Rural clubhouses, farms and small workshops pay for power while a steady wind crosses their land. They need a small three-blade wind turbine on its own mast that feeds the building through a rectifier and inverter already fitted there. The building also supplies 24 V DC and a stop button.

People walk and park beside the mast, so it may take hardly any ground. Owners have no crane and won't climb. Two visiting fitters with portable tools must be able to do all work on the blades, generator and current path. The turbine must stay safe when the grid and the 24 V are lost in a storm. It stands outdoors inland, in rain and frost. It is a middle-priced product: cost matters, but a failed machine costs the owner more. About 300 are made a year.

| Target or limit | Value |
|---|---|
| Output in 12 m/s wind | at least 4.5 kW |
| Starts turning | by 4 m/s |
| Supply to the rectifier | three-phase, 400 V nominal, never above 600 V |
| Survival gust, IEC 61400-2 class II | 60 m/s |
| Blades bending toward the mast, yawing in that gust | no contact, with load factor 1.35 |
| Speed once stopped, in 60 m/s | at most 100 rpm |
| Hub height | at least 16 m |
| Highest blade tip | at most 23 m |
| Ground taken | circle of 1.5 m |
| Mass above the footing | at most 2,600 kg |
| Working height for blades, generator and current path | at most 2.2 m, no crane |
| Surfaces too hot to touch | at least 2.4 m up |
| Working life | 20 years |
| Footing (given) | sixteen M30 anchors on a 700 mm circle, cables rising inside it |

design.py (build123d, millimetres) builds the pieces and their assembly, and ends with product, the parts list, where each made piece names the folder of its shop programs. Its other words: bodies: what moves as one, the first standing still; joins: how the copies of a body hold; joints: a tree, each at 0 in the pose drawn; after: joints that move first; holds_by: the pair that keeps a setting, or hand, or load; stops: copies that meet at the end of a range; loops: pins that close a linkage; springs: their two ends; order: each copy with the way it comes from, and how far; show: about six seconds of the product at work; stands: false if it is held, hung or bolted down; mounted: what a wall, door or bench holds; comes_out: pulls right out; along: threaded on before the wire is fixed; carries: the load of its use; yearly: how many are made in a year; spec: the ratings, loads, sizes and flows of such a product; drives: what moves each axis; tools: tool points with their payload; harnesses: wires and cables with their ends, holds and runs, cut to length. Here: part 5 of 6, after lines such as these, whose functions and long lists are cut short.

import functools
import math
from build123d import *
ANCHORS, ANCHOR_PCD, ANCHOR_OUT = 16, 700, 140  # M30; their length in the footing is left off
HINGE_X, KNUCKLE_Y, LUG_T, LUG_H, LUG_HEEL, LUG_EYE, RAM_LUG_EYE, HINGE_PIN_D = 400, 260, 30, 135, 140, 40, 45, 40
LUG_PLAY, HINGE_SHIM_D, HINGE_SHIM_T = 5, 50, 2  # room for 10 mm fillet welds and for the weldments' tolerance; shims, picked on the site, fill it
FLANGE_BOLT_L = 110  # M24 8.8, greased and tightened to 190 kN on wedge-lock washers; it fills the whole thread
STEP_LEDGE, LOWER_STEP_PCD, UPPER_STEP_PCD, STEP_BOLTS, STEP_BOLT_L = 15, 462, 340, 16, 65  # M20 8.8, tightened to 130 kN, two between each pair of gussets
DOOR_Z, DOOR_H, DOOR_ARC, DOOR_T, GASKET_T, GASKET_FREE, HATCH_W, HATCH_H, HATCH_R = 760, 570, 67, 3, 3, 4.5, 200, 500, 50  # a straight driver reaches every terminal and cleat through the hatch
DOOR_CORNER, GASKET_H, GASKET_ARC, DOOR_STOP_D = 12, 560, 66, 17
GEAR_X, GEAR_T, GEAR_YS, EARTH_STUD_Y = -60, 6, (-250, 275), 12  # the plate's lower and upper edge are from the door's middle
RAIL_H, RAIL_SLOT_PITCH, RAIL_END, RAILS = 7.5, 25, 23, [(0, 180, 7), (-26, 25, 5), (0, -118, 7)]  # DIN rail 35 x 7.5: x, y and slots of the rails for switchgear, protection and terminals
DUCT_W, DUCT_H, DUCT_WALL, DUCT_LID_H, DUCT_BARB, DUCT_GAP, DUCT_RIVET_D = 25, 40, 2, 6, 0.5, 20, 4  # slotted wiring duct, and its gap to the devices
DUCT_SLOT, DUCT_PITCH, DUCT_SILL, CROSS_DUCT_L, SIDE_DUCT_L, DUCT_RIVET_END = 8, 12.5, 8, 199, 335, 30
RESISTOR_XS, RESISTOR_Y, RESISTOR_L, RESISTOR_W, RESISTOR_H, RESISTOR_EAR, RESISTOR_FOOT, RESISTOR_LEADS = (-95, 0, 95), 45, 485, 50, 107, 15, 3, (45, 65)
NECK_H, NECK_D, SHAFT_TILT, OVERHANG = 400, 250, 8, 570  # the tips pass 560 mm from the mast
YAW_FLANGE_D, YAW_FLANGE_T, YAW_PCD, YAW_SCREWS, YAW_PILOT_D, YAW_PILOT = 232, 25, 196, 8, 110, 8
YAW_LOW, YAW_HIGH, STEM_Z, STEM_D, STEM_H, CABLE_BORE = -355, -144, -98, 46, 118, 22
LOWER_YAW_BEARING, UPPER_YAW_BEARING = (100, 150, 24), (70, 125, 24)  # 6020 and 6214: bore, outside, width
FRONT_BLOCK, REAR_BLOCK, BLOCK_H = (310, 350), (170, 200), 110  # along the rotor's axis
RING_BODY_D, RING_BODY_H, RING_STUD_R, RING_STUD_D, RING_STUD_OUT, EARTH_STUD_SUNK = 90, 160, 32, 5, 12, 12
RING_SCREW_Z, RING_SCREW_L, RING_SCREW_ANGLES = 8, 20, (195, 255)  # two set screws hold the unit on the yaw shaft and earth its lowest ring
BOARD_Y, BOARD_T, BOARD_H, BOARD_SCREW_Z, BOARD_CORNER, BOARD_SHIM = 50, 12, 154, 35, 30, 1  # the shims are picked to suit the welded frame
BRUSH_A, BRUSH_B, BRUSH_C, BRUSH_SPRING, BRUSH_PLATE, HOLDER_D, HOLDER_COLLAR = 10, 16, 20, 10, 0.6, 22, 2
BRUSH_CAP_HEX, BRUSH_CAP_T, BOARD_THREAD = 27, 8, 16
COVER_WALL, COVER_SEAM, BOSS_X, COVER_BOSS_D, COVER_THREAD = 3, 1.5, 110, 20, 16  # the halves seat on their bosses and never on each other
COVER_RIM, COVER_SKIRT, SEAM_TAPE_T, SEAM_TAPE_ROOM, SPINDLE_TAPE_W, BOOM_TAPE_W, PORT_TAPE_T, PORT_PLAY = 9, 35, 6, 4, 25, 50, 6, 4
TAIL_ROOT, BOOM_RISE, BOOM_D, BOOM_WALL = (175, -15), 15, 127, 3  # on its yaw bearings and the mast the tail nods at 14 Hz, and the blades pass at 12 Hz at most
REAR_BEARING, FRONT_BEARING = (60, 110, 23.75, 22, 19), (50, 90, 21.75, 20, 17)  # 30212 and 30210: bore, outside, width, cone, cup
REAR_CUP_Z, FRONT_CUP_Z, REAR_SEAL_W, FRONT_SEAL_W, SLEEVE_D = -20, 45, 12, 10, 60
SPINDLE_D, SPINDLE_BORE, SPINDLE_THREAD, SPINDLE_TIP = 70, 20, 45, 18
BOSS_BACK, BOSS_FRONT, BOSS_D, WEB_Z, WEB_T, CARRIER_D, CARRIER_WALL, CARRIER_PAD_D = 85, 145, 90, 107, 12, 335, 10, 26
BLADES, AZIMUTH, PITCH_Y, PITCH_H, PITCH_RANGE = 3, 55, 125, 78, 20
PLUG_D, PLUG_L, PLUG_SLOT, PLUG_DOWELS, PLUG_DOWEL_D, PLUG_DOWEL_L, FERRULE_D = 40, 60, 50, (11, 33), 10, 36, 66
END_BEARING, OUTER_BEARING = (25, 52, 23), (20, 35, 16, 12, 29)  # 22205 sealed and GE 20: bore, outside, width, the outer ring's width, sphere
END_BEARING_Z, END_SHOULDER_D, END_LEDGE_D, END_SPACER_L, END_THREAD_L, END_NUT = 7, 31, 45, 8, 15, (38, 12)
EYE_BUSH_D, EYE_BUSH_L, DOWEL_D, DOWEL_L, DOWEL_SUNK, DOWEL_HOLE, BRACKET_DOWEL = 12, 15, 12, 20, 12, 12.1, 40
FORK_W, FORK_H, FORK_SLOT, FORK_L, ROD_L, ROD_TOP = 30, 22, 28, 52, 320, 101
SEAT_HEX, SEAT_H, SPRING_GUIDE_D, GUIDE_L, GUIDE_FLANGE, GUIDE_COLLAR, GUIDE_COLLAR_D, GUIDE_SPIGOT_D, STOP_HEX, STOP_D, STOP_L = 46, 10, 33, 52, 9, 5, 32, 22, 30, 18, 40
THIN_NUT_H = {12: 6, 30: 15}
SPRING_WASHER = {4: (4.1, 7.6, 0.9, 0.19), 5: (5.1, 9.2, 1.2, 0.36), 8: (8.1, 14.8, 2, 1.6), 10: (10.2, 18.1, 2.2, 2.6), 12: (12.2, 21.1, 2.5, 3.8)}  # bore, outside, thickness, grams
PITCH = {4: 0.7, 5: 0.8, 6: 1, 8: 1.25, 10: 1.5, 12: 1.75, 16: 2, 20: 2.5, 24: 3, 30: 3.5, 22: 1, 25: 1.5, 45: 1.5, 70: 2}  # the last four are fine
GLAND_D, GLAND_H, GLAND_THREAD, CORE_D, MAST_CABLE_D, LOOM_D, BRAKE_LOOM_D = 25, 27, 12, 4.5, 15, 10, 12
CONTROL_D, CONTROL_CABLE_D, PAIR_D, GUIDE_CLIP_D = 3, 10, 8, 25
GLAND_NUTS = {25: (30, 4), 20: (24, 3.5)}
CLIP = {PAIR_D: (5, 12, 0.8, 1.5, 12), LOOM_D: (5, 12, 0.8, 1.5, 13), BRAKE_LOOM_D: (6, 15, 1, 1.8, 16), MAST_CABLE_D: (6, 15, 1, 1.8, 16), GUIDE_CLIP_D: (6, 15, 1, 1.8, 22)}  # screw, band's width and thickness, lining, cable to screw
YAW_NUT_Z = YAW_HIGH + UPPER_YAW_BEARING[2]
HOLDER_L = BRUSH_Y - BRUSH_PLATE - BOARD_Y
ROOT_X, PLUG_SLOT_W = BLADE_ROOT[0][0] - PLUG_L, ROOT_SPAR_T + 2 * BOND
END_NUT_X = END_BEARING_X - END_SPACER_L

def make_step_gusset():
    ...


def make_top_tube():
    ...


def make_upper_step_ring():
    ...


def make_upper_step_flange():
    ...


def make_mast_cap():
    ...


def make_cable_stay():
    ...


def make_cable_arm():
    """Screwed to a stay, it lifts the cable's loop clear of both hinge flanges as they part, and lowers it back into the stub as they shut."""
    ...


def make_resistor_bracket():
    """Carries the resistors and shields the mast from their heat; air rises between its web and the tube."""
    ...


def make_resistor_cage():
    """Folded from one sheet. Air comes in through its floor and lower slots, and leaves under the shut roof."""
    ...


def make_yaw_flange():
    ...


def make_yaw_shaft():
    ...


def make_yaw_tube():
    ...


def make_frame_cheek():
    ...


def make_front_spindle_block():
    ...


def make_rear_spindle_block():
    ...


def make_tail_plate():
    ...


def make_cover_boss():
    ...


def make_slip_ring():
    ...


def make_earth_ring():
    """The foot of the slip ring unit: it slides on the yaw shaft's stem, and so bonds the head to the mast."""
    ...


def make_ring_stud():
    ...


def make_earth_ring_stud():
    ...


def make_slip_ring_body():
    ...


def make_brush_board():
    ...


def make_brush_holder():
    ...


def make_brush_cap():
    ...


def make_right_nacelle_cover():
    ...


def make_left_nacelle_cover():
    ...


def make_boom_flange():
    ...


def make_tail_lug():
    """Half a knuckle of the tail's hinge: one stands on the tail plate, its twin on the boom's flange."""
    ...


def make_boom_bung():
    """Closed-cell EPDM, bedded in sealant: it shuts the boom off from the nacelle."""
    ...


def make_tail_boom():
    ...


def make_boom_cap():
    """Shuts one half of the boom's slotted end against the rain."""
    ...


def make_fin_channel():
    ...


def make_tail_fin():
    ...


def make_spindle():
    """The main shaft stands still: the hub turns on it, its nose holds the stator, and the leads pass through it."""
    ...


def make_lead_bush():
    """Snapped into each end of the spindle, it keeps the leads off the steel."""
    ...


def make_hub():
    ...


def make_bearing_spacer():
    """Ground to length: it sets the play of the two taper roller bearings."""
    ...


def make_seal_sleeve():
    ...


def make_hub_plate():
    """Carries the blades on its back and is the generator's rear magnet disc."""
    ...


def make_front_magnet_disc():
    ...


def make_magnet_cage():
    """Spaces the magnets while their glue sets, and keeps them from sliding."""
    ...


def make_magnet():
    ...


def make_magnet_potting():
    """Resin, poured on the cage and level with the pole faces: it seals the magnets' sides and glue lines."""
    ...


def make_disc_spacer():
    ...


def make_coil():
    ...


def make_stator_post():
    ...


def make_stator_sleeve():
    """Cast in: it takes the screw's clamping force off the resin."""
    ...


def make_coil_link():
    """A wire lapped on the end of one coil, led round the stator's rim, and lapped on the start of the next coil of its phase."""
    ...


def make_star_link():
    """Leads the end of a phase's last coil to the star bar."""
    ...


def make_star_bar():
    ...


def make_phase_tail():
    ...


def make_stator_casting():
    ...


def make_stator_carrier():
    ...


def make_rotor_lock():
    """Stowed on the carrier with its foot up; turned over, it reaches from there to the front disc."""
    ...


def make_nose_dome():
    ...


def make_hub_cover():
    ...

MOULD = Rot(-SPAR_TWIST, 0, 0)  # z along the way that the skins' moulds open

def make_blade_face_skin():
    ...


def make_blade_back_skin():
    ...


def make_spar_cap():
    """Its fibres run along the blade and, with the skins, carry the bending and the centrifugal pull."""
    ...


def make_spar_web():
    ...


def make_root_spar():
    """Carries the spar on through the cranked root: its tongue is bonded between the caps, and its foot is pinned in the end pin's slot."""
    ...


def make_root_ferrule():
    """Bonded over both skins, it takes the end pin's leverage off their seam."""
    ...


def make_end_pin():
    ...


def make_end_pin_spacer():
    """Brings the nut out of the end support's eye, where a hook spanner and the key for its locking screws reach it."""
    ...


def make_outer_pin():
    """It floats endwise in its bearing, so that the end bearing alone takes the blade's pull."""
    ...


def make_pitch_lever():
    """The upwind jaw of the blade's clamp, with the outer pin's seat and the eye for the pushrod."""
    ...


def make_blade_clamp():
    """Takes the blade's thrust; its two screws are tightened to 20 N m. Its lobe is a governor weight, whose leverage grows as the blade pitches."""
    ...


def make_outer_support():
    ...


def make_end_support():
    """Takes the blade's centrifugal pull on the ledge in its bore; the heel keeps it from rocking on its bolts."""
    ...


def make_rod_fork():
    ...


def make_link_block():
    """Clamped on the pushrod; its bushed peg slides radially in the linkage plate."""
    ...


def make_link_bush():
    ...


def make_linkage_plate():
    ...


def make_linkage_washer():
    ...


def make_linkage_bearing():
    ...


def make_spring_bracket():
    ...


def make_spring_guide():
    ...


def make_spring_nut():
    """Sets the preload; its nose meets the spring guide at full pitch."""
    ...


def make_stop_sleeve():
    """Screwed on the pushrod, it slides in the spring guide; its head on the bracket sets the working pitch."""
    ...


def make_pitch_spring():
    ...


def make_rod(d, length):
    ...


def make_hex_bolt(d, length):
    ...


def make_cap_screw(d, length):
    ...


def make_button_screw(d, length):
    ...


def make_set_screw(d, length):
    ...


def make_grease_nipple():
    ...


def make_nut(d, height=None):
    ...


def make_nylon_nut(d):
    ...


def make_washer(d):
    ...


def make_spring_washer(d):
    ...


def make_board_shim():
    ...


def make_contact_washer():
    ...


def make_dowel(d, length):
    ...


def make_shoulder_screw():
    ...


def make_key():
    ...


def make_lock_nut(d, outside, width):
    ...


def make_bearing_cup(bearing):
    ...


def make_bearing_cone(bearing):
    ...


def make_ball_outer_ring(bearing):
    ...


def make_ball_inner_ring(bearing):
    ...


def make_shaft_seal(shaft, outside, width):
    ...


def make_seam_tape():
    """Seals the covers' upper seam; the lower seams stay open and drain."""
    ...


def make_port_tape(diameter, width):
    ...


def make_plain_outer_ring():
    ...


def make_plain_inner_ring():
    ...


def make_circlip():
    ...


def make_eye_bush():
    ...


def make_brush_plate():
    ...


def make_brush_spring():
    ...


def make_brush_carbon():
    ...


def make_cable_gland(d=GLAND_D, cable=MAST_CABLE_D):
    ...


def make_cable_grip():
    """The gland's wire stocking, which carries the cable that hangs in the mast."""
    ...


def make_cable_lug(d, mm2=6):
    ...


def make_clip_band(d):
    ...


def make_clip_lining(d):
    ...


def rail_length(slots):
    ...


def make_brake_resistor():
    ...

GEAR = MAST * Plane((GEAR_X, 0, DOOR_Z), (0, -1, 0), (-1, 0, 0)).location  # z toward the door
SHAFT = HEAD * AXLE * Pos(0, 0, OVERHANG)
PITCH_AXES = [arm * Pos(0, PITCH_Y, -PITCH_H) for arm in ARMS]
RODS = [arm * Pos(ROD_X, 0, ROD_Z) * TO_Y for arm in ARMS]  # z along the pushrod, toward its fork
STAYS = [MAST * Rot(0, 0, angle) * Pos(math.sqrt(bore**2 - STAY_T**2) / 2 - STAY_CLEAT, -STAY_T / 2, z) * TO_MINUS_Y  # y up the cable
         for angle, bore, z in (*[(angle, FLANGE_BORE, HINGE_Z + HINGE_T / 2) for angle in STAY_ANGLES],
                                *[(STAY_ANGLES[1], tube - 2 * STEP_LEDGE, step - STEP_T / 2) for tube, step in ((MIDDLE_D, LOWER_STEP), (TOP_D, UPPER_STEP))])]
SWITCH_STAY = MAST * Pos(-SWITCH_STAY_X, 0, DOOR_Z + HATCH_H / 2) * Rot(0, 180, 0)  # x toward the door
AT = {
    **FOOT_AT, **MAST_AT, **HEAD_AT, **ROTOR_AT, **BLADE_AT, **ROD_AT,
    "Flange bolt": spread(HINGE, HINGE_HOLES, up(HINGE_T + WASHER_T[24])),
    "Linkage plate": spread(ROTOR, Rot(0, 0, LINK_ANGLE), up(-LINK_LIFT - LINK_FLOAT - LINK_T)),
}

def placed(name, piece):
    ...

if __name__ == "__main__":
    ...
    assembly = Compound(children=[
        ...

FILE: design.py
        *placed("Upper step ring", make_upper_step_ring()),  # Upper step ring
        *placed("Upper step flange", make_upper_step_flange()),  # Upper step flange
        *placed("Top tube", make_top_tube()),  # Top tube
        *placed("Step gusset", make_step_gusset()),  # Step gusset
        *placed("Step washer", make_washer(20)),  # Step washer
        *placed("Step bolt", make_hex_bolt(20, STEP_BOLT_L)),  # Step bolt
        *placed("Cable stay", make_cable_stay()),  # Cable stay
        *placed("Cable arm", make_cable_arm()),  # Cable arm
        *placed("Cable arm screw", make_button_screw(6, 12)),  # Cable arm screw
        *placed("Loom stay cleat", make_clip_band(BRAKE_LOOM_D)),  # Loom stay cleat
        *placed("Loom stay cleat lining", make_clip_lining(BRAKE_LOOM_D)),  # Loom stay cleat lining
        *placed("Guide clip", make_clip_band(GUIDE_CLIP_D)),  # Guide clip
        *placed("Guide clip lining", make_clip_lining(GUIDE_CLIP_D)),  # Guide clip lining
        *placed("Stay cleat", make_clip_band(MAST_CABLE_D)),  # Stay cleat
        *placed("Stay cleat lining", make_clip_lining(MAST_CABLE_D)),  # Stay cleat lining
        *placed("Stay screw", make_button_screw(6, 10)),  # Stay screw
        *placed("Resistor bracket", make_resistor_bracket()),  # Resistor bracket
        *placed("Loom gland", make_cable_gland(GLAND_D, BRAKE_LOOM_D)),  # Loom gland
        *placed("Brake resistor", make_brake_resistor()),  # Brake resistor
        *placed("Resistor lock washer", make_contact_washer()),  # Resistor lock washer
        *placed("Resistor screw", make_button_screw(5, 10)),  # Resistor screw
        *placed("Resistor clip", make_clip_band(PAIR_D)),  # Resistor clip
        *placed("Resistor clip lining", make_clip_lining(PAIR_D)),  # Resistor clip lining
        *placed("Thread-locked clip screw", make_button_screw(5, 8)),  # Thread-locked clip screw
        *placed("Resistor cage", make_resistor_cage()),  # Resistor cage
        *placed("Resistor cage washer", make_washer(5)),  # Resistor cage washer
        *placed("Resistor cage screw", make_button_screw(5, 10)),  # Resistor cage screw
        *placed("Mast cap", make_mast_cap()),  # Mast cap
        *placed("Yaw flange", make_yaw_flange()),  # Yaw flange
        *placed("Yaw screw", make_cap_screw(16, 50)),  # Yaw screw
        *placed("Yaw shaft", make_yaw_shaft()),  # Yaw shaft
        *placed("Cable gland", make_cable_gland()),  # Cable gland
        *placed("Cable grip", make_cable_grip()),  # Cable grip
        *placed("Lower yaw bearing inner ring", make_ball_inner_ring(LOWER_YAW_BEARING)),  # Lower yaw bearing inner ring
        *placed("Upper yaw bearing inner ring", make_ball_inner_ring(UPPER_YAW_BEARING)),  # Upper yaw bearing inner ring
        *placed("Yaw lock nut", make_lock_nut(UPPER_YAW_BEARING[0], 92, 18)),  # Yaw lock nut
        *placed("Slip ring body", make_slip_ring_body()),  # Slip ring body
        *placed("Slip ring", make_slip_ring()),  # Slip ring
        *placed("Earth ring", make_earth_ring()),  # Earth ring
        *placed("Ring set screw", make_set_screw(8, RING_SCREW_L)),  # Ring set screw
        *placed("Earth ring stud", make_earth_ring_stud()),  # Earth ring stud
        *placed("Ring stud", make_ring_stud()),  # Ring stud
        *placed("Ring stud nut", make_nut(5)),  # Ring stud nut
        *placed("Ring lug", make_cable_lug(5)),  # Ring lug
        *placed("Ring spring washer", make_spring_washer(5)),  # Ring spring washer
        *placed("Yaw tube", make_yaw_tube()),  # Yaw tube
        *placed("Lower yaw bearing outer ring", make_ball_outer_ring(LOWER_YAW_BEARING)),  # Lower yaw bearing outer ring
        *placed("Upper yaw bearing outer ring", make_ball_outer_ring(UPPER_YAW_BEARING)),  # Upper yaw bearing outer ring
        *placed("Frame cheek", make_frame_cheek()),  # Frame cheek
        *placed("Front spindle block", make_front_spindle_block()),  # Front spindle block
        *placed("Rear spindle block", make_rear_spindle_block()),  # Rear spindle block
        *placed("Tail plate", make_tail_plate()),  # Tail plate
        *placed("Cover boss", make_cover_boss()),  # Cover boss
        *placed("Right nacelle cover", make_right_nacelle_cover()),  # Right nacelle cover
        *placed("Left nacelle cover", make_left_nacelle_cover()),  # Left nacelle cover
        *placed("Seam tape", make_seam_tape()),  # Seam tape
        *placed("Spindle tape", make_port_tape(SPINDLE_D, SPINDLE_TAPE_W)),  # Spindle tape
        *placed("Boom tape", make_port_tape(BOOM_D, BOOM_TAPE_W)),  # Boom tape
        *placed("Nacelle washer", make_washer(6)),  # Nacelle washer
        *placed("Nacelle screw", make_button_screw(6, 16)),  # Nacelle screw
        *placed("Brush board", make_brush_board()),  # Brush board
        *placed("Board shim", make_board_shim()),  # Board shim
        *placed("Board screw", make_cap_screw(5, 20)),  # Board screw
        *placed("Brush holder", make_brush_holder()),  # Brush holder
        *placed("Brush carbon", make_brush_carbon()),  # Brush carbon
        *placed("Brush spring", make_brush_spring()),  # Brush spring
        *placed("Brush plate", make_brush_plate()),  # Brush plate
        *placed("Brush cap", make_brush_cap()),  # Brush cap
        *placed("Earth brush lug", make_cable_lug(5, 16)),  # Earth brush lug
        *placed("Brush lug", make_cable_lug(5)),  # Brush lug
        *placed("Brush spring washer", make_spring_washer(5)),  # Brush spring washer
        *placed("Brush screw", make_button_screw(5, 8)),  # Brush screw
        *placed("Bonding lug", make_cable_lug(8, 16)),  # Bonding lug
        *placed("Bonding spring washer", make_spring_washer(8)),  # Bonding spring washer
        *placed("Bonding screw", make_hex_bolt(8, 16)),  # Bonding screw
        *placed("Loom clip", make_clip_band(LOOM_D)),  # Loom clip
        *placed("Loom clip lining", make_clip_lining(LOOM_D)),  # Loom clip lining
        *placed("Loom screw", make_button_screw(5, 8)),  # Loom screw
        *placed("Boom flange", make_boom_flange()),  # Boom flange
        *placed("Boom lug", make_tail_lug()),  # Boom lug
        *placed("Tail plate lug", make_tail_lug()),  # Tail plate lug
        *placed("Tail hinge bolt", make_hex_bolt(12, 40)),  # Tail hinge bolt
        *placed("Tail hinge nut", make_nylon_nut(12)),  # Tail hinge nut
        *placed("Boom washer", make_washer(12)),  # Boom washer
        *placed("Boom bolt", make_hex_bolt(12, 35)),  # Boom bolt
        *placed("Tail boom", make_tail_boom()),  # Tail boom
        *placed("Boom bung", make_boom_bung()),  # Boom bung
        *placed("Boom cap", make_boom_cap()),  # Boom cap
        *placed("Fin channel", make_fin_channel()),  # Fin channel
        *placed("Tail fin", make_tail_fin()),  # Tail fin
        *placed("Fin washer", make_washer(8)),  # Fin washer
        *placed("Fin bolt", make_hex_bolt(8, 30)),  # Fin bolt
        *placed("Fin nut", make_nylon_nut(8)),  # Fin nut
        *placed("Spindle", make_spindle()),  # Spindle
        *placed("Spindle key", make_key()),  # Spindle key
        *placed("Spindle lock nut", make_lock_nut(SPINDLE_THREAD, 65, 14)),  # Spindle lock nut
        *placed("Lead bush", make_lead_bush()),  # Lead bush
        *placed("Rear bearing cone", make_bearing_cone(REAR_BEARING)),  # Rear bearing cone
        *placed("Front bearing cone", make_bearing_cone(FRONT_BEARING)),  # Front bearing cone
        *placed("Bearing spacer", make_bearing_spacer()),  # Bearing spacer
        *placed("Seal sleeve", make_seal_sleeve()),  # Seal sleeve
        *placed("Stator carrier", make_stator_carrier()),  # Stator carrier
        *placed("Stator casting", make_stator_casting()),  # Stator casting
        *placed("Coil", make_coil()),  # Coil
        *placed("Coil link", make_coil_link()),  # Coil link
        *placed("Star link", make_star_link()),  # Star link
        *placed("Star bar", make_star_bar()),  # Star bar
        *placed("Phase tail", make_phase_tail()),  # Phase tail
        *placed("Stator post", make_stator_post()),  # Stator post
        *placed("Stator sleeve", make_stator_sleeve()),  # Stator sleeve
        *placed("Post lug", make_cable_lug(4)),  # Post lug
        *placed("Post spring washer", make_spring_washer(4)),  # Post spring washer
        *placed("Post screw", make_button_screw(4, 8)),  # Post screw
        *placed("Stator washer", make_washer(8)),  # Stator washer
        *placed("Stator screw", make_cap_screw(8, 40)),  # Stator screw
        *placed("Rotor lock", make_rotor_lock()),  # Rotor lock
        *placed("Lock screw", make_cap_screw(10, 25)),  # Lock screw
        *placed("Lock foot screw", make_cap_screw(10, 40)),  # Lock foot screw
        *placed("Nose dome", make_nose_dome()),  # Nose dome
        *placed("Dome washer", make_washer(6)),  # Dome washer
        *placed("Dome screw", make_button_screw(6, 16)),  # Dome screw
        *placed("Hub", make_hub()),  # Hub
        *placed("Rear bearing cup", make_bearing_cup(REAR_BEARING)),  # Rear bearing cup
        *placed("Front bearing cup", make_bearing_cup(FRONT_BEARING)),  # Front bearing cup
        *placed("Rear seal", make_shaft_seal(SPINDLE_D, REAR_BEARING[1], REAR_SEAL_W)),  # Rear seal
        *placed("Front seal", make_shaft_seal(SLEEVE_D, FRONT_BEARING[1], FRONT_SEAL_W)),  # Front seal
        *placed("Hub plate", make_hub_plate()),  # Hub plate
        *placed("Dowel", make_dowel(DOWEL_D, DOWEL_L)),  # Dowel
        *placed("Hub screw", make_cap_screw(12, 35)),  # Hub screw
        *placed("Grease nipple", make_grease_nipple()),  # Grease nipple
        *placed("Grease plug", make_set_screw(6, 6)),  # Grease plug
        *placed("Magnet cage", make_magnet_cage()),  # Magnet cage
        *placed("Cage screw", make_button_screw(5, 10)),  # Cage screw
        *placed("Magnet", make_magnet()),  # Magnet
        *placed("Magnet potting", make_magnet_potting()),  # Magnet potting
        *placed("Disc spacer", make_disc_spacer()),  # Disc spacer
        *placed("Spacer screw", make_cap_screw(12, 35)),  # Spacer screw
        *placed("Front magnet disc", make_front_magnet_disc()),  # Front magnet disc
        *placed("Lock plug", make_set_screw(10, 10)),  # Lock plug
        *placed("Hub cover", make_hub_cover()),  # Hub cover
        *placed("Hub cover washer", make_washer(6)),  # Hub cover washer
        *placed("Hub cover screw", make_button_screw(6, 16)),  # Hub cover screw
        *placed("End support", make_end_support()),  # End support
        *placed("Outer support", make_outer_support()),  # Outer support
        *placed("End bearing outer ring", make_ball_outer_ring(END_BEARING)),  # End bearing outer ring
        *placed("End circlip", make_circlip()),  # End circlip
        *placed("Outer bearing outer ring", make_plain_outer_ring()),  # Outer bearing outer ring
        *placed("Support washer", make_washer(12)),  # Support washer
        *placed("Support bolt", make_hex_bolt(12, 45)),  # Support bolt
        *placed("Spring bracket", make_spring_bracket()),  # Spring bracket
        *placed("Bracket screw", make_cap_screw(8, 20)),  # Bracket screw
        *placed("Spring guide", make_spring_guide()),  # Spring guide
        *placed("Pitch spring", make_pitch_spring()),  # Pitch spring
        *placed("Linkage washer", make_linkage_washer()),  # Linkage washer
        *placed("Linkage bearing", make_linkage_bearing()),  # Linkage bearing
        *placed("Linkage screw washer", make_washer(5)),  # Linkage screw washer
        *placed("Linkage screw", make_cap_screw(5, 35)),  # Linkage screw
        *placed("Blade face skin", make_blade_face_skin()),  # Blade face skin
        *placed("Blade back skin", make_blade_back_skin()),  # Blade back skin
        *placed("Spar cap", make_spar_cap()),  # Spar cap
        *placed("Spar web", make_spar_web()),  # Spar web
        *placed("Root spar", make_root_spar()),  # Root spar
        *placed("Root ferrule", make_root_ferrule()),  # Root ferrule
        *placed("End pin", make_end_pin()),  # End pin
        *placed("Root dowel", make_dowel(PLUG_DOWEL_D, PLUG_DOWEL_L)),  # Root dowel
        *placed("End bearing inner ring", make_ball_inner_ring(END_BEARING)),  # End bearing inner ring
        *placed("End pin spacer", make_end_pin_spacer()),  # End pin spacer

        *placed("End pin nut", make_lock_nut(END_BEARING[0], *END_NUT)),  # End pin nut
        *placed("Outer bearing inner ring", make_plain_inner_ring()),  # Outer bearing inner ring
        *placed("Pitch lever", make_pitch_lever()),  # Pitch lever
        *placed("Eye bush", make_eye_bush()),  # Eye bush
        *placed("Outer pin", make_outer_pin()),  # Outer pin
        *placed("Blade clamp", make_blade_clamp()),  # Blade clamp
        *placed("Clamp screw", make_cap_screw(10, 50)),  # Clamp screw
        *placed("Pushrod", make_rod(12, ROD_L)),  # Pushrod
        *placed("Rod fork", make_rod_fork()),  # Rod fork
        *placed("Fork pin", make_shoulder_screw()),  # Fork pin
        *placed("Fork washer", make_washer(8)),  # Fork washer
        *placed("Fork nut", make_nylon_nut(8)),  # Fork nut
        *placed("Link block", make_link_block()),  # Link block
        *placed("Link bush", make_link_bush()),  # Link bush
        *placed("Spring nut", make_spring_nut()),  # Spring nut
        *placed("Stop sleeve", make_stop_sleeve()),  # Stop sleeve
        *placed("Jam nut", make_nut(12, THIN_NUT_H[12])),  # Jam nut
        *placed("Linkage plate", make_linkage_plate()),  # Linkage plate
    ])


# ======== The product
def every(*names):
    return [f"{name}-{k + 1}" for name in names for k in range(len(AT[name]))]


def share(k, parts, *names):
    """The copies that belong to the k-th of so many like sets."""
    return [copy for name in names for n in [len(AT[name]) // parts] for copy in every(name)[k * n:(k + 1) * n]]


def point(place, x=0, y=0, z=0):
    return list((place * Pos(x, y, z)).position)


def way(place, x=0, y=0, z=0):
    return [round(v, 9) for v in (place * Pos(x, y, z)).position - place.position]


def made(material, finish, *names, **more):
    return {name: {"folder": name.lower().replace(" ", "_"), "material": material, "finish": finish, **more} for name in names}


def bought(what, *names, **more):
    return {name: {"bought": what, **more} for name in names}


def spring_washers(d, *names):
    bore, outside, thickness, grams = SPRING_WASHER[d]
    return bought(f"spring lock washer M{d}, DIN 127 B, {bore} x {outside} x {thickness}", *names, material="zinc steel", finish="zinc steel", grams=grams)


def thread(male, d, start, end, pitch=None):
    return {"male": male, "d": d, "pitch": pitch or PITCH[d], "from": [0, 0, start], "to": [0, 0, end]}


def joined(how, copies, *others):
    return [[copy, other, how] for copy in copies for other in others]


def paired(how, first, second):
    return [[a, b, how] for a, b in zip(every(first), every(second))]


def put(copies, direction, travel):
    return {"put": copies, "from": direction, "travel": travel}


def place_of(copy):
    name, _, number = copy.rpartition("-")
    return AT[name][int(number) - 1]


def fit(copies, travel, x=0, y=0, z=1):
    """Steps that bring each copy in along its own axis; those that come the same way go in together."""
    steps = {}
    for copy in copies:
        steps.setdefault(tuple(way(place_of(copy), x, y, z)), []).append(copy)
    return [put(together, list(direction), travel) for direction, together in steps.items()]


def group(name, first, *steps):
    return {"group": name, "steps": [{"put": [first]}, *steps]}


S355, STAINLESS, GALVANISED, DARK = "structural steel S355", "stainless steel 316", "zinc steel", "#2b2e36 paint"
COMPOSITE = "SMC"  # glass-fibre sheet compound, pressed hot in matched moulds
A4 = {"material": STAINLESS, "finish": "stainless steel"}
BEARING = {"material": "bearing steel 100Cr6", "finish": "ground steel"}
MODULAR = {"material": "PA6-GF30 V0", "finish": "light grey plastic"}
SPONGE = {"material": "foam", "finish": "black rubber"}
LINED = {"material": "mild steel strip with sintered bronze and PTFE lining", "finish": "tin-plated steel"}
TINNED = {"material": "copper, tinned", "finish": "tin"}
PAIR_CLIP, SMALL_CLIP, BRAKE_CLIP, LARGE_CLIP, GUIDE_CLIP = (f"cushioned cable clamp {d} x {width}, steel and EPDM, for M{screw}" for d, (screw, width, *_) in CLIP.items())
CROSS_DUCT, SIDE_DUCT = (f"slotted wiring duct {DUCT_W} x {DUCT_H} with its lid, self-extinguishing, {length} long" for length in (CROSS_DUCT_L, SIDE_DUCT_L))
PARKING_SWITCH = "switch-disconnector 3-pole 63 A 690 V for DIN rail, lockable, with an insulated star bridge in its upper clamps"
DUCTING, PLATED_BRASS = {"material": "PVC", "finish": "grey plastic"}, {"material": "brass", "finish": "nickel-plated"}
DEVICES = [every("Parking switch", "Brake contactor", "Breaker"), every("Surge arrester", "Overspeed relay")]
TERMINAL_ROW = every("Resistor terminal", "Distribution block", "Earth terminal", "Rail terminal", "Control terminal")
ON_RAILS = {rail: row + share(k, 3, "End stop") for k, (rail, row) in enumerate(zip(("DIN rail-1", "Short DIN rail-1", "DIN rail-2"), (*DEVICES, TERMINAL_ROW)))}
BRUSH = f"copper-graphite slip ring brush {BRUSH_A} x {BRUSH_B} x {BRUSH_C}, 32 A, with spring and cap"
GLAND = "brass cable gland M25 x 1.5 with a stainless support stocking, cable 13 to 16 mm"
ROLLER_BEARING = "spherical roller bearing 22205 sealed, 25 x 52 x 23, 49 kN"
PLAIN_BEARING = "stainless spherical plain bearing GE 20, PTFE fabric, sealed, 20 x 35 x 16"
SKINS = ("Blade face skin", "Blade back skin")
PHASES = ("brown", "black", "grey")
ABOVE, BELOW, UPWIND, DOWNWIND, AFT = [0, 0, 1], [0, 0, -1], way(SHAFT, z=1), way(SHAFT, z=-1), [0, 1, 0]

PIECES = {
    **made(S355, GALVANISED, "Base flange", "Stub tube", "Hatch frame", "Base gusset", "Ram lug", "Lower tube", "Ram pad", "Upper ram lug", "Middle tube", "Top tube", "Lower step ring", "Upper step ring",
           "Lower step flange", "Upper step flange", "Step gusset", "Mast cap", "Yaw flange", "Yaw tube", "Frame cheek", "Front spindle block", "Rear spindle block",
           "Tail plate", "Cover boss", "Hub", "Hub plate", "Front magnet disc", "Pitch lever", "Blade clamp", "End support", "Outer support", "Stub flange", "Mast flange"),
    **made(S355, GALVANISED, "Yaw shaft", threads=[thread(True, 70, YAW_NUT_Z + 2, STEM_Z), thread(False, GLAND_D, -NECK_H - YAW_PILOT, GLAND_THREAD - NECK_H - YAW_PILOT)]),
    **made(S355, GALVANISED, "Stub gusset", "Mast gusset", folder="hinge_gusset"),
    **made(S355, GALVANISED, "Stub lug", "Mast lug", folder="hinge_lug"),
    **made(S355, GALVANISED, "Rotor lock"),
    **made(S355, GALVANISED, "Tail plate lug", folder="tail_lug"),
    **made(S355, "#7d8794 paint", "Boom lug", folder="tail_lug"),
    **made(S355, "#7d8794 paint", "Boom flange", "Tail boom"),
    **made("mild steel S235", "#7d8794 paint", "Fin channel", "Boom cap"),
    **made("mild steel S235", GALVANISED, "Floor plate", "Service door", "Gear plate", "Cable stay", "Cable arm", "Switch stay", "Resistor bracket", "Spring bracket"),
    **made("alloy steel 42CrMo4", GALVANISED, "Hinge pin"),
    **made("alloy steel 42CrMo4", GALVANISED, "Spindle", threads=[thread(True, SPINDLE_THREAD, nut + 2 * out, nut + SPINDLE_TIP * out) for nut, out in ((BOSS_FRONT, 1), (REAR_BLOCK[0] - OVERHANG, -1))]),
    **made("steel C45", "ground steel", "Bearing spacer", "Seal sleeve"),
    **made(STAINLESS, "stainless steel", "Disc spacer", "Stator sleeve", "Link block", "Linkage plate", "Root ferrule", "End pin spacer"),
    **made(STAINLESS, "stainless steel", "Rod fork", threads=[{"male": False, "d": 12, "pitch": PITCH[12], "from": [-FORK_L, 0, 0], "to": [-FORK_SLOT, 0, 0]}]),
    **made(STAINLESS, "stainless steel", "Spring nut", "Stop sleeve", threads=[thread(False, 12, -SEAT_H, SEAT_H)]),
    **made("stainless steel 17-4PH", "stainless steel", "End pin", threads=[thread(True, END_BEARING[0], END_NUT_X - ROOT_X - 1, END_NUT_X - ROOT_X - END_THREAD_L)]),
    **made("stainless steel 17-4PH", "stainless steel", "Outer pin"),
    **made("spring steel", "dark grey paint", "Pitch spring"),
    **made("ductile iron", "dark grey paint", "Stator carrier"),
    **made("aluminium 5052-H32", "aluminium", "Magnet cage", "Resistor cage"),
    **made("phosphor bronze", "bronze", "Slip ring", "Earth ring", "Spring guide", "Link bush", "Linkage bearing"),
    **made("brass C360", "brass", "Stator post"),
    **made("brass C360", "brass", "Ring stud", "Earth ring stud", threads=[thread(True, RING_STUD_D, -2, RING_STUD_OUT)]),
    **made("brass C360", "brass", "Brush holder", threads=[thread(True, HOLDER_D, BOARD_T + 1, HOLDER_L)]),
    **made("brass C360", "brass", "Brush cap", threads=[thread(False, HOLDER_D, -BRUSH_CAP_T, 0), thread(False, 5, 0, BRUSH_CAP_T)]),
    **made("acetal (POM)", "black plastic", "Lead bush", "Linkage washer"),
    **made("foam", "black rubber", "Door gasket", "Boom bung"),
    **made("G10 laminate", "#9aa86a plastic", "Brush board", "Spar web", "Root spar"),
    **made("plywood", "#8493a5 paint", "Tail fin"),
    **made(COMPOSITE, "#c9c8c2 paint", *SKINS),
    **made("pultruded GRP", "#c8cf9f plastic", "Spar cap"),
    **made(COMPOSITE, "#a9a99c paint", "Nose dome"),
    **made(COMPOSITE, "#6d7074 paint", "Hub cover"),
    **made("cast polyurethane", DARK, "Right nacelle cover", "Left nacelle cover"),
    **made("cast epoxy", "#8a4a2b plastic", "Stator casting", "Slip ring body", "Magnet potting"),
    **made("copper winding", "copper", "Coil"),
    **made("copper ETP", "copper", "Coil link", "Star link", "Star bar", "Phase tail"),
    **made("magnet NdFeB", "nickel", "Magnet"),
    **bought(f"ROD M30x{ANCHOR_OUT}", "Anchor rod"),
    **bought("ISO4032 M30", "Levelling nut", "Anchor nut"),
    **bought("ISO4035 M30", "Anchor lock nut"),
    **bought("ISO7040 M30", "Hinge pin nut"),
    **bought("ISO7040 M12", "Tail hinge nut", **A4),
    **bought("ISO7089 M30", "Levelling washer", "Anchor washer", "Hinge pin washer"),
    **bought(f"ISO4017 M24x{FLANGE_BOLT_L}", "Flange bolt"),
    **bought("wedge-lock washer pair M24, 25.3 x 48.5 x 4.5, zinc flake", "Flange washer", material="zinc steel", finish=GALVANISED, grams=45),
    **bought(f"shim ring {HINGE_PIN_D} x {HINGE_SHIM_D} x {HINGE_SHIM_T}, stainless, DIN 988", "Hinge shim", grams=11, **A4),
    **bought(f"shim ring 5 x 10 x {BOARD_SHIM}, stainless, DIN 988", "Board shim", grams=0.5, **A4),
    **bought(f"ISO4017 M20x{STEP_BOLT_L}", "Step bolt"),
    **bought("ISO7089 M20", "Step washer"),
    **bought("ISO4762 M16x50", "Yaw screw", **A4),
    **bought("ISO4017 M12x35", "Boom bolt"),
    **bought("ISO4017 M12x45", "Support bolt"),
    **bought("ISO4017 M12x40", "Earthing bolt", "Tail hinge bolt", **A4),
    **bought("ISO7089 M12", "Boom washer", "Support washer"),
    **bought("ISO4762 M12x35", "Hub screw", "Spacer screw", **A4),
    **bought(f"ROD M12x{ROD_L}", "Pushrod", **A4),
    **bought("ISO4035 M12", "Jam nut", **A4),
    **bought("ISO4762 M10x50", "Clamp screw", **A4),
    **bought("ISO4762 M10x40", "Lock foot screw", **A4),
    **bought("ISO4762 M10x25", "Lock screw", **A4),
    **bought("ISO4017 M10x35", "Earth stud"),
    **bought("ISO4032 M10", "Earth nut"),
    **bought("ISO7089 M10", "Earth washer"),
    **bought("ISO4762 M8x40", "Stator screw", **A4),
    **bought("ISO4762 M8x20", "Bracket screw", **A4),
    **bought("ISO4017 M8x30", "Fin bolt"),
    **bought("ISO4017 M8x16", "Bonding screw", **A4),
    **bought("ISO7040 M8", "Fin nut", "Fork nut"),
    **bought("ISO7089 M8", "Stator washer", "Fork washer", "Fin washer"),
    **bought("ISO7380 M6x16", "Floor screw", "Door screw", "Nacelle screw", "Dome screw", "Hub cover screw", **A4),
    **bought("ISO7380 M6x12", "Cable arm screw", **A4),
    **bought("ISO7380 M6x10", "Cleat screw", "Stay screw", **A4),
    **bought("ISO4026 M6x6", "Grease plug", **A4),
    **bought("ISO4026 M10x10", "Lock plug", **A4),
    **bought(f"ISO4026 M8x{RING_SCREW_L}", "Ring set screw", **A4),
    **bought("ISO7089 M6", "Nacelle washer", "Dome washer", "Hub cover washer", **A4),
    **bought("ISO4762 M5x35", "Linkage screw", **A4),
    **bought("ISO4762 M5x25", "Door switch screw", **A4),
    **bought("ISO4762 M5x20", "Board screw", **A4),
    **bought("ISO7380 M5x8", "Rail screw", "Thread-locked cleat screw", "Thread-locked clip screw", "Brush screw", "Loom screw", **A4),
    **bought("ISO7380 M5x10", "Cage screw", "Resistor screw", "Resistor cage screw", **A4),
    **bought("ISO4032 M5", "Ring stud nut"),
    **bought("ISO7089 M5", "Linkage screw washer", "Resistor cage washer", **A4),
    **bought("ISO7380 M4x8", "Post screw", **A4),
    **bought(f"ISO2338 {DOWEL_D}x{DOWEL_L}", "Dowel", **A4),
    **bought(f"ISO2338 {PLUG_DOWEL_D}x{PLUG_DOWEL_L}", "Root dowel", **A4),
    **spring_washers(4, "Post spring washer"),
    **spring_washers(5, "Ring spring washer", "Brush spring washer"),
    **spring_washers(8, "Bonding spring washer"),
    **spring_washers(10, "Earth spring washer"),
    **spring_washers(12, "Earthing spring washer"),
    **bought(f"heavy washer M6, DIN 7349, 6.4 x {DOOR_STOP_D} x {GASKET_T}", "Door stop", grams=4.6, **A4),
    **bought("shoulder screw 10 x 30, M8, ISO 7379, 12.9", "Fork pin", material="alloy steel 12.9", finish=GALVANISED, grams=33, threads=[thread(True, 8, -1.5, -13)]),
    **bought("parallel key DIN6885 A 14 x 9 x 56, steel C45", "Spindle key", material="steel C45", finish="steel", grams=52),
    **bought("bore circlip DIN 472 52 x 2, groove 55 x 2.15", "End circlip", material="stainless spring steel 301", finish="stainless steel", grams=8.8),
    **bought("precision lock nut M25 x 1.5, 38 x 12, radial screws", "End pin nut", material="alloy steel 42CrMo4", finish=GALVANISED, grams=52, threads=[thread(False, END_BEARING[0], 0, END_NUT[1])]),
    **bought("precision lock nut M45 x 1.5, 65 x 14, radial screws", "Spindle lock nut", material="alloy steel 42CrMo4", finish="blackened steel", grams=179, threads=[thread(False, 45, 0, 14)]),
    **bought("precision lock nut M70 x 2, 92 x 18, radial screws", "Yaw lock nut", material="alloy steel 42CrMo4", finish="blackened steel", grams=372, threads=[thread(False, 70, 0, 18)]),
    **bought("taper roller bearing 30212, 60 x 110 x 23.75", "Rear bearing cup", grams=290, **BEARING),
    **bought("taper roller bearing 30212, 60 x 110 x 23.75", "Rear bearing cone", grams=590, **BEARING),
    **bought("taper roller bearing 30210, 50 x 90 x 21.75", "Front bearing cup", grams=178, **BEARING),
    **bought("taper roller bearing 30210, 50 x 90 x 21.75", "Front bearing cone", grams=362, **BEARING),
    **bought("deep groove ball bearing 6020 C3 sealed, 100 x 150 x 24, 63.7 kN", "Lower yaw bearing outer ring", grams=650, **BEARING),
    **bought("deep groove ball bearing 6020 C3 sealed, 100 x 150 x 24, 63.7 kN", "Lower yaw bearing inner ring", grams=600, **BEARING),
    **bought("deep groove ball bearing 6214 C3 sealed, 70 x 125 x 24, 63.7 kN", "Upper yaw bearing outer ring", grams=546, **BEARING),
    **bought("deep groove ball bearing 6214 C3 sealed, 70 x 125 x 24, 63.7 kN", "Upper yaw bearing inner ring", grams=504, **BEARING),
    **bought("rotary shaft seal 70 x 110 x 12, type A, nbr", "Rear seal", material="rubber NBR", finish="black rubber", grams=120),
    **bought("rotary shaft seal 60 x 90 x 10, type A, nbr", "Front seal", material="rubber NBR", finish="black rubber", grams=70),
    **bought(f"self-adhesive closed-cell EPDM foam tape {COVER_RIM - COVER_WALL} x {SEAM_TAPE_T}", "Seam tape", grams=6, **SPONGE),
    **bought(f"self-adhesive closed-cell EPDM foam tape {SPINDLE_TAPE_W} x {PORT_TAPE_T}", "Spindle tape", grams=5, **SPONGE),
    **bought(f"self-adhesive closed-cell EPDM foam tape {BOOM_TAPE_W} x {PORT_TAPE_T}", "Boom tape", grams=17, **SPONGE),
    **bought(ROLLER_BEARING, "End bearing outer ring", grams=115, **BEARING),
    **bought(ROLLER_BEARING, "End bearing inner ring", grams=115, **BEARING),
    **bought(PLAIN_BEARING, "Outer bearing outer ring", grams=33, material="stainless steel 420", finish="stainless steel"),
    **bought(PLAIN_BEARING, "Outer bearing inner ring", grams=33, material="stainless steel 420", finish="stainless steel"),
    **bought(f"wrapped composite bush 10 x {EYE_BUSH_D} x {EYE_BUSH_L}", "Eye bush", grams=3.8, **LINED),
    **bought(BRUSH, "Brush plate", material="brass", finish="brass", grams=1.7),
    **bought(BRUSH, "Brush spring", material="spring steel", finish="steel", grams=0.6, flexible=True),
    **bought(BRUSH, "Brush carbon", material="copper graphite", finish="black", grams=13),
    **bought(GLAND, "Cable gland", material="brass", finish="nickel-plated", grams=73, threads=[thread(True, 25, 0, -8)]),
    **bought(GLAND, "Cable grip", grams=15, **A4),
    **bought("brass cable gland M25 x 1.5 with a sealing insert for six leads of 4 mm", "Loom gland", grams=73, threads=[thread(True, 25, 0, -8)], **PLATED_BRASS),  # the insert's six holes are one bore
    **bought("brass cable gland M25 x 1.5, cable 13 to 16 mm", "Power gland", grams=73, threads=[thread(True, 25, 0, -8)], **PLATED_BRASS),
    **bought("brass cable gland M20 x 1.5, cable 7 to 13 mm", "Control gland", grams=52, threads=[thread(True, 20, 0, -8, PITCH[GLAND_D])], **PLATED_BRASS),
    **bought("brass gland lock nut M25 x 1.5", "Power gland nut", grams=10, threads=[thread(False, 25, 0, GLAND_NUTS[25][1])], **PLATED_BRASS),
    **bought("brass gland lock nut M20 x 1.5", "Control gland nut", grams=5, threads=[thread(False, 20, 0, GLAND_NUTS[20][1], PITCH[GLAND_D])], **PLATED_BRASS),
    **bought(f"slotted top-hat rail EN 60715 35 x 7.5, {rail_length(RAILS[0][2])} long", "DIN rail", material="galvanised steel DX51D", finish=GALVANISED, grams=65),
    **bought(f"slotted top-hat rail EN 60715 35 x 7.5, {rail_length(RAILS[1][2])} long", "Short DIN rail", material="galvanised steel DX51D", finish=GALVANISED, grams=48),
    **bought(CROSS_DUCT, "Cross duct", grams=25, **DUCTING),
    **bought(CROSS_DUCT, "Cross duct lid", grams=12, **DUCTING),
    **bought(SIDE_DUCT, "Side duct", grams=36, **DUCTING),
    **bought(SIDE_DUCT, "Side duct lid", grams=19, **DUCTING),
    **bought(f"push-in rivet for wiring duct, hole {DUCT_RIVET_D}, grip {DUCT_WALL + GEAR_T}", "Duct rivet", material="PA6", finish="white plastic", grams=0.2),
    **bought("serrated lock washer M5, DIN 6798 A, 5.3 x 10 x 0.6", "Resistor lock washer", grams=0.3, **A4),
    **bought("motor-protective circuit breaker 3-pole 690 V, 6.3 to 10 A, set to 8 A, lockable, with auxiliary contact", "Breaker", grams=320, **MODULAR),
    **bought("contactor 3-pole 40 A 690 V, normally closed, coil 24 V DC", "Brake contactor", grams=480, **MODULAR),
    **bought("latching overvoltage relay for DIN rail, 690 V, 15 to 70 Hz, set to 520 V, supply 24 V DC", "Overspeed relay", grams=130, **MODULAR),
    **bought("modular surge arrester, type 2, 4 poles, 600 V, 40 kA", "Surge arrester", grams=284, **MODULAR),
    **bought("feed-through screw terminal for DIN rail, 10 mm2, 800 V", "Rail terminal", grams=14, **MODULAR),
    **bought("three-conductor screw terminal for DIN rail, 10 mm2, 800 V", "Resistor terminal", "Control terminal", grams=24, **MODULAR),
    **bought("one-pole distribution block for DIN rail, 80 A 690 V, one screw clamp of 16 mm2 and six of 6 mm2", "Distribution block", grams=80, **MODULAR),
    **bought("three-conductor earth screw terminal for DIN rail, 10 mm2", "Earth terminal", material="PA6-GF30 V0", finish="green plastic", grams=36),
    **bought(PARKING_SWITCH, "Parking switch", grams=200, **MODULAR),
    **bought(PARKING_SWITCH, "Shorting comb", material="copper", finish="light grey plastic", grams=14),
    **bought("sealed plunger limit switch, 49 x 40 x 16, normally open, 24 V DC 2 A, with leads", "Door switch", grams=90, **MODULAR),
    **bought(f"braking resistor in an aluminium case, IP65, 24 ohm, 1500 W, 15 kW for 5 s, {RESISTOR_L} x {RESISTOR_W} x {RESISTOR_H}, with 5 m silicone leads", "Brake resistor",
             material="aluminium 6063-T6", finish="aluminium", grams=4500),
    **bought("snap-on end stop for DIN rail, 8 wide", "End stop", grams=8, **MODULAR),
    **bought("crimp ring terminal M4, bare, DIN 46234, 6 mm2", "Post lug", grams=1.3, **TINNED),
    **bought("crimp ring terminal M5, bare, DIN 46234, 6 mm2", "Ring lug", "Brush lug", grams=1.5, **TINNED),
    **bought("crimp ring terminal M10, bare, DIN 46234, 6 mm2", "Earth lug", grams=2.5, **TINNED),
    **bought("crimp ring terminal M5, bare, DIN 46234, 16 mm2", "Earth brush lug", grams=3.7, **TINNED),
    **bought("crimp ring terminal M8, bare, DIN 46234, 16 mm2", "Bonding lug", grams=4, **TINNED),
    **bought("crimp ring terminal M10, bare, DIN 46234, 16 mm2", "Arrester lug", grams=4.8, **TINNED),
    **bought("crimp ring terminal M12, bare, DIN 46234, 50 mm2", "Earthing lug", grams=17, **TINNED),
    **bought(LARGE_CLIP, "Cable cleat", "Stay cleat", material="zinc steel", finish=GALVANISED, grams=11),
    **bought(LARGE_CLIP, "Cleat lining", "Stay cleat lining", material="rubber EPDM", finish="black rubber", grams=2),
    **bought(SMALL_CLIP, "Loom clip", "Control cleat", material="zinc steel", finish=GALVANISED, grams=5),
    **bought(SMALL_CLIP, "Loom clip lining", "Control cleat lining", material="rubber EPDM", finish="black rubber", grams=1),
    **bought(BRAKE_CLIP, "Loom cleat", "Loom stay cleat", material="zinc steel", finish=GALVANISED, grams=10),
    **bought(BRAKE_CLIP, "Loom cleat lining", "Loom stay cleat lining", material="rubber EPDM", finish="black rubber", grams=2),
    **bought(GUIDE_CLIP, "Guide clip", material="zinc steel", finish=GALVANISED, grams=16),
    **bought(GUIDE_CLIP, "Guide clip lining", material="rubber EPDM", finish="black rubber", grams=3),
    **bought(PAIR_CLIP, "Resistor clip", material="zinc steel", finish=GALVANISED, grams=4),
    **bought(PAIR_CLIP, "Resistor clip lining", material="rubber EPDM", finish="black rubber", grams=1),
    **bought("cone grease nipple M6 x 1, hexagon 7", "Grease nipple", material="zinc steel", finish=GALVANISED, grams=3, threads=[thread(True, 6, -5.5, 0)]),
}

# All welds are MAG welds, made before coating; their beads aren't drawn
# Screws in the mast's steps, head, tail and rotor that have no locking nut or spring washer, and those of all cable clips, cleats and arms, go in with medium thread locker
JOINS = [
    *joined("weld", ["Base flange-1", "Stub flange-1", "Gear plate-1", "Switch stay-1", "Hatch frame-1"], "Stub tube-1"),
    *joined("weld", every("Base gusset", "Ram lug"), "Stub tube-1", "Base flange-1"),
    *joined("weld", every("Stub gusset"), "Stub tube-1", "Stub flange-1"),
    *joined("weld", every("Stub lug"), "Stub flange-1"),
    *joined("weld", every("Lower tube", "Mast lug"), "Mast flange-1"),
    *joined("weld", every("Mast gusset"), "Lower tube-1", "Mast flange-1"),
    *joined("weld", every("Lower tube", "Upper ram lug"), "Ram pad-1"),
    *joined("weld", every("Lower step ring", "Resistor bracket"), "Lower tube-1"),
    *joined("weld", every("Lower step flange", "Upper step ring"), "Middle tube-1"),
    *joined("weld", every("Middle tube", "Lower step flange"), *share(0, 2, "Step gusset")),
    *joined("weld", every("Upper step flange", "Mast cap"), "Top tube-1"),
    *joined("weld", every("Top tube", "Upper step flange"), *share(1, 2, "Step gusset")),
    *[[stay, bore, "weld"] for stay, bore in zip(every("Cable stay"), every("Mast flange", "Mast flange", "Lower step ring", "Upper step ring"))],
    *[join for rail, devices in ON_RAILS.items() for join in joined("snap", devices, rail)],
    *joined("snap", every("Duct rivet"), "Gear plate-1"),
    *paired("snap", "Cross duct lid", "Cross duct"),
    *paired("snap", "Side duct lid", "Side duct"),
    *joined("rests", every("Flange washer"), "Mast flange-1"),  # with their bolts out they lie loose, and are picked off
    ["Yaw shaft-1", "Yaw flange-1", "weld"],
    *joined("weld", every("Yaw tube", "Front spindle block", "Rear spindle block", "Tail plate"), *every("Frame cheek")),
    *[join for k in range(2) for join in joined("weld", share(k, 2, "Cover boss"), f"Frame cheek-{k + 1}")],
    *joined("weld", every("Boom flange", "Fin channel", "Boom cap"), "Tail boom-1"),
    *joined("weld", every("Boom lug"), "Boom flange-1"),
    *joined("weld", every("Tail plate lug"), "Tail plate-1"),
    ["Boom bung-1", "Tail boom-1", "glue"],
    ["Seam tape-1", "Left nacelle cover-1", "glue"],
    ["Spindle tape-1", "Spindle-1", "glue"],
    ["Boom tape-1", "Tail boom-1", "glue"],
    *paired("solder", "Slip ring", "Ring stud"),
    *paired("solder", "Earth ring", "Earth ring stud"),
    *joined("overmould", ["Slip ring body-1"], *every("Slip ring", "Ring stud", "Earth ring", "Earth ring stud")),
    *joined("press", every("Brush holder"), "Brush board-1"),
    *joined("press", every("Lower yaw bearing outer ring", "Upper yaw bearing outer ring"), "Yaw tube-1"),
    *joined("press", every("Lower yaw bearing inner ring", "Upper yaw bearing inner ring"), "Yaw shaft-1"),
    *joined("press", every("Rear bearing cup", "Front bearing cup", "Rear seal", "Front seal"), "Hub-1"),
    *joined("press", every("Rear bearing cone", "Front bearing cone"), "Spindle-1"),
    *joined("snap", every("Lead bush"), "Spindle-1"),
    *joined("overmould", ["Stator casting-1"], *every("Coil", "Coil link", "Star link", "Star bar", "Phase tail", "Stator post", "Stator sleeve")),
    *[[link, f"Coil-{k + 1 + step}", "solder"] for k, link in enumerate(every("Coil link")) for step in (0, 3)],
    *[[link, other, "solder"] for link, coil in zip(every("Star link"), every("Coil")[-3:]) for other in (coil, "Star bar-1")],
    *paired("solder", "Phase tail", "Coil"),
    *paired("solder", "Phase tail", "Stator post"),
    *joined("glue", share(0, 2, "Magnet"), "Hub plate-1"),
    *joined("glue", share(1, 2, "Magnet"), "Front magnet disc-1"),
    *[join for k in range(2) for join in joined("overmould", [f"Magnet potting-{k + 1}"], *share(k, 2, "Magnet"))],
    *paired("glue", *SKINS),
    *[join for skin in SKINS for fitting in ("End pin", "Root ferrule") for join in paired("glue", fitting, skin)],
    *paired("glue", "Root spar", "End pin"),
    *[join for k in range(BLADES) for join in joined("press", share(k, BLADES, "Root dowel"), f"End pin-{k + 1}")],
    *[join for k in range(BLADES) for join in joined("glue", share(k, BLADES, "Spar cap"), *share(k, BLADES, "Spar web", "Root spar"))],
    *[[cap, skin, "glue"] for k in range(BLADES) for cap, skin in zip(share(k, BLADES, "Spar cap"), share(k, BLADES, *SKINS))],
    *paired("press", "Outer pin", "Pitch lever"),
    *paired("press", "Eye bush", "Pitch lever"),
    *joined("press", every("Dowel"), "Hub plate-1"),
    *paired("press", "End bearing outer ring", "End support"),
    *paired("press", "End bearing inner ring", "End pin"),
    *paired("snap", "End circlip", "End support"),
    *paired("press", "Outer bearing outer ring", "Outer support"),
    *paired("press", "Spring guide", "Spring bracket"),
    *paired("press", "Link bush", "Link block"),
]


def stay_step(k, out):
    """A stay is welded in through the nearer end of its section."""
    return {"put": [f"Cable stay-{k + 1}"], "path": [way(STAYS[k], x=-40), [0, 0, out]]}


def on_stay(k, out, *lots):
    return [{"put": copies, "path": [way(STAYS[k], z=15), [0, 0, out]]} for copies in lots]


def arm_steps(k):
    return on_stay(k, -150, [f"Cable arm-{k + 1}"], share(k, 2, "Cable arm screw"))


def guide_steps(k):
    return on_stay(k + 2, 150, share(k, 2, "Guide clip", "Guide clip lining"), [f"Stay screw-{k + 3}"])


def loom_steps(lift, *names):
    """The stator's leads have two clips inside the frame's cheek, and one on the carrier."""
    return [*[{"put": share(k, 3, *names), "path": [[-lift, 0, 0], [0, 0, 80]]} for k in range(2)], *fit(share(2, 3, *names), 50)]


def through_hatch(lift, *copies):
    """The step that brings these in at the hatch's middle, and so high over the gear plate to their place."""
    x, y, _ = (GEAR.inverse() * place_of(copies[0])).position
    return {"put": list(copies), "path": [way(GEAR, z=lift), way(GEAR, -x, -y), way(GEAR, z=250)]}


def cleat_steps(band, lining, screw):
    return [through_hatch(100, band, lining), through_hatch(100, screw)]


def blade_steps(k):
    n, axis = k + 1, PITCH_AXES[k]
    washers, bolts, off_chord = share(k, BLADES, "Support washer"), share(k, BLADES, "Support bolt"), way(AT["Blade clamp"][k], y=1)
    end_bearing, outer_bearing = (share(k, BLADES, f"{end} bearing outer ring", f"{end} bearing inner ring") for end in ("End", "Outer"))
    return [
        group(f"spar {n}", f"Root spar-{n}", *fit([f"End pin-{n}"], 70, z=-1), *fit(share(k, BLADES, "Root dowel"), 50), *fit(share(k, BLADES, "Spar cap", "Spar web"), 20)),
        group(f"lever {n}", f"Pitch lever-{n}", *fit([f"Outer pin-{n}", f"Eye bush-{n}"], 30)),
        group(f"end support {n}", f"End support-{n}", *fit(end_bearing, 60, z=-1), *fit([f"End circlip-{n}"], 40, z=-1)),
        group(f"outer support {n}", f"Outer support-{n}", *fit(outer_bearing, 30, z=-1)),
        group(f"blade {n}", f"Blade back skin-{n}",
              *[put([copy], way(axis * MOULD, z=1), 250) for copy in (f"@spar {n}", f"Blade face skin-{n}")],
              *fit([f"Root ferrule-{n}"], 110, z=-1),
              put([f"@lever {n}"], off_chord, 100),
              *fit([f"Blade clamp-{n}"], 100, y=-1, z=0),
              *fit(share(k, BLADES, "Clamp screw"), 40),
              put([f"@end support {n}"], way(axis, x=-1), 70),
              *fit([f"End pin spacer-{n}"], 40, z=-1),
              *fit([f"End pin nut-{n}"], 40)),
        {"put": [f"@blade {n}"], "path": [way(axis, z=-55), way(axis, x=700)]},
        *fit([f"Fork pin-{n}"], 150),
        *[{"put": [copy], "path": [way(axis, x=-15), way(axis, y=300)]} for copy in (f"Fork washer-{n}", f"Fork nut-{n}")],
        put([f"@outer support {n}"], way(axis, x=1), 120),
        *fit(washers[:2], 180),
        *fit(bolts[:2], 180),
        *[{"put": pair[2:], "path": [way(axis, z=-lift), way(axis, x=100), way(axis, y=-250)]} for pair, lift in ((washers, 5), (bolts, 47))],
    ]


def pushrod_steps(k):
    n, nuts, fork_end, far_end = k + 1, share(k, BLADES, "Jam nut"), way(RODS[k], z=1), way(RODS[k], z=-1)
    return [
        group(f"bracket {n}", f"Spring bracket-{n}", *fit([f"Spring guide-{n}"], 70)),
        group(f"pushrod {n}", f"Pushrod-{n}",
              *[put([copy], fork_end, 200) for copy in (nuts[2], f"Link block-{n}", nuts[1], nuts[0], f"Rod fork-{n}")],
              *fit([f"Link bush-{n}"], 20),
              *[put([copy], far_end, 200) for copy in (nuts[3], f"Spring nut-{n}", f"Pitch spring-{n}", f"@bracket {n}", f"Stop sleeve-{n}", nuts[4])]),
        put([f"@pushrod {n}"], DOWNWIND, 80),
        *fit(share(k, BLADES, "Bracket screw"), 180),
    ]


ORDER = [
    # The weldments
    group("floor", "Floor plate-1", *fit(every("Power gland", "Control gland"), 20), *fit(every("Power gland nut", "Control gland nut"), 20)),
    group("stub", "Base flange-1", put(["Stub tube-1"], ABOVE, 100), put(every("Gear plate", "Switch stay"), ABOVE, 800), put(["Stub flange-1"], ABOVE, 100),
          *fit(every("Base gusset", "Stub gusset", "Ram lug", "Stub lug"), 200, x=1, z=0), *fit(["Hatch frame-1"], 200, x=-1, z=0),
          {"put": ["Earth stud-1"], "path": [way(GEAR, z=-40), [0, 0, -700]]},
          # Once galvanised, the stub is fitted out, wired and tested at the works, lying hatch up with both its ends open
          *[through_hatch(50, copy) for copy in every("Side duct", "Cross duct", "Duct rivet")], *fit(every("DIN rail", "Short DIN rail"), 250), *fit(every("Rail screw"), 250),
          *[step for copies in (*ON_RAILS.values(), every("Arrester lug", "Earth lug", "Earth washer", "Earth spring washer", "Earth nut")) for copy in copies
            for step in fit(every("Parking switch", "Shorting comb") if copy == "Parking switch-1" else [copy], 250)],
          *[{"put": every(name), "path": [way(SWITCH_STAY, z=30), way(SWITCH_STAY, x=150)]} for name in ("Door switch", "Door switch screw")],
          put(["@floor"], BELOW, 60), *fit(every("Floor screw"), 30)),
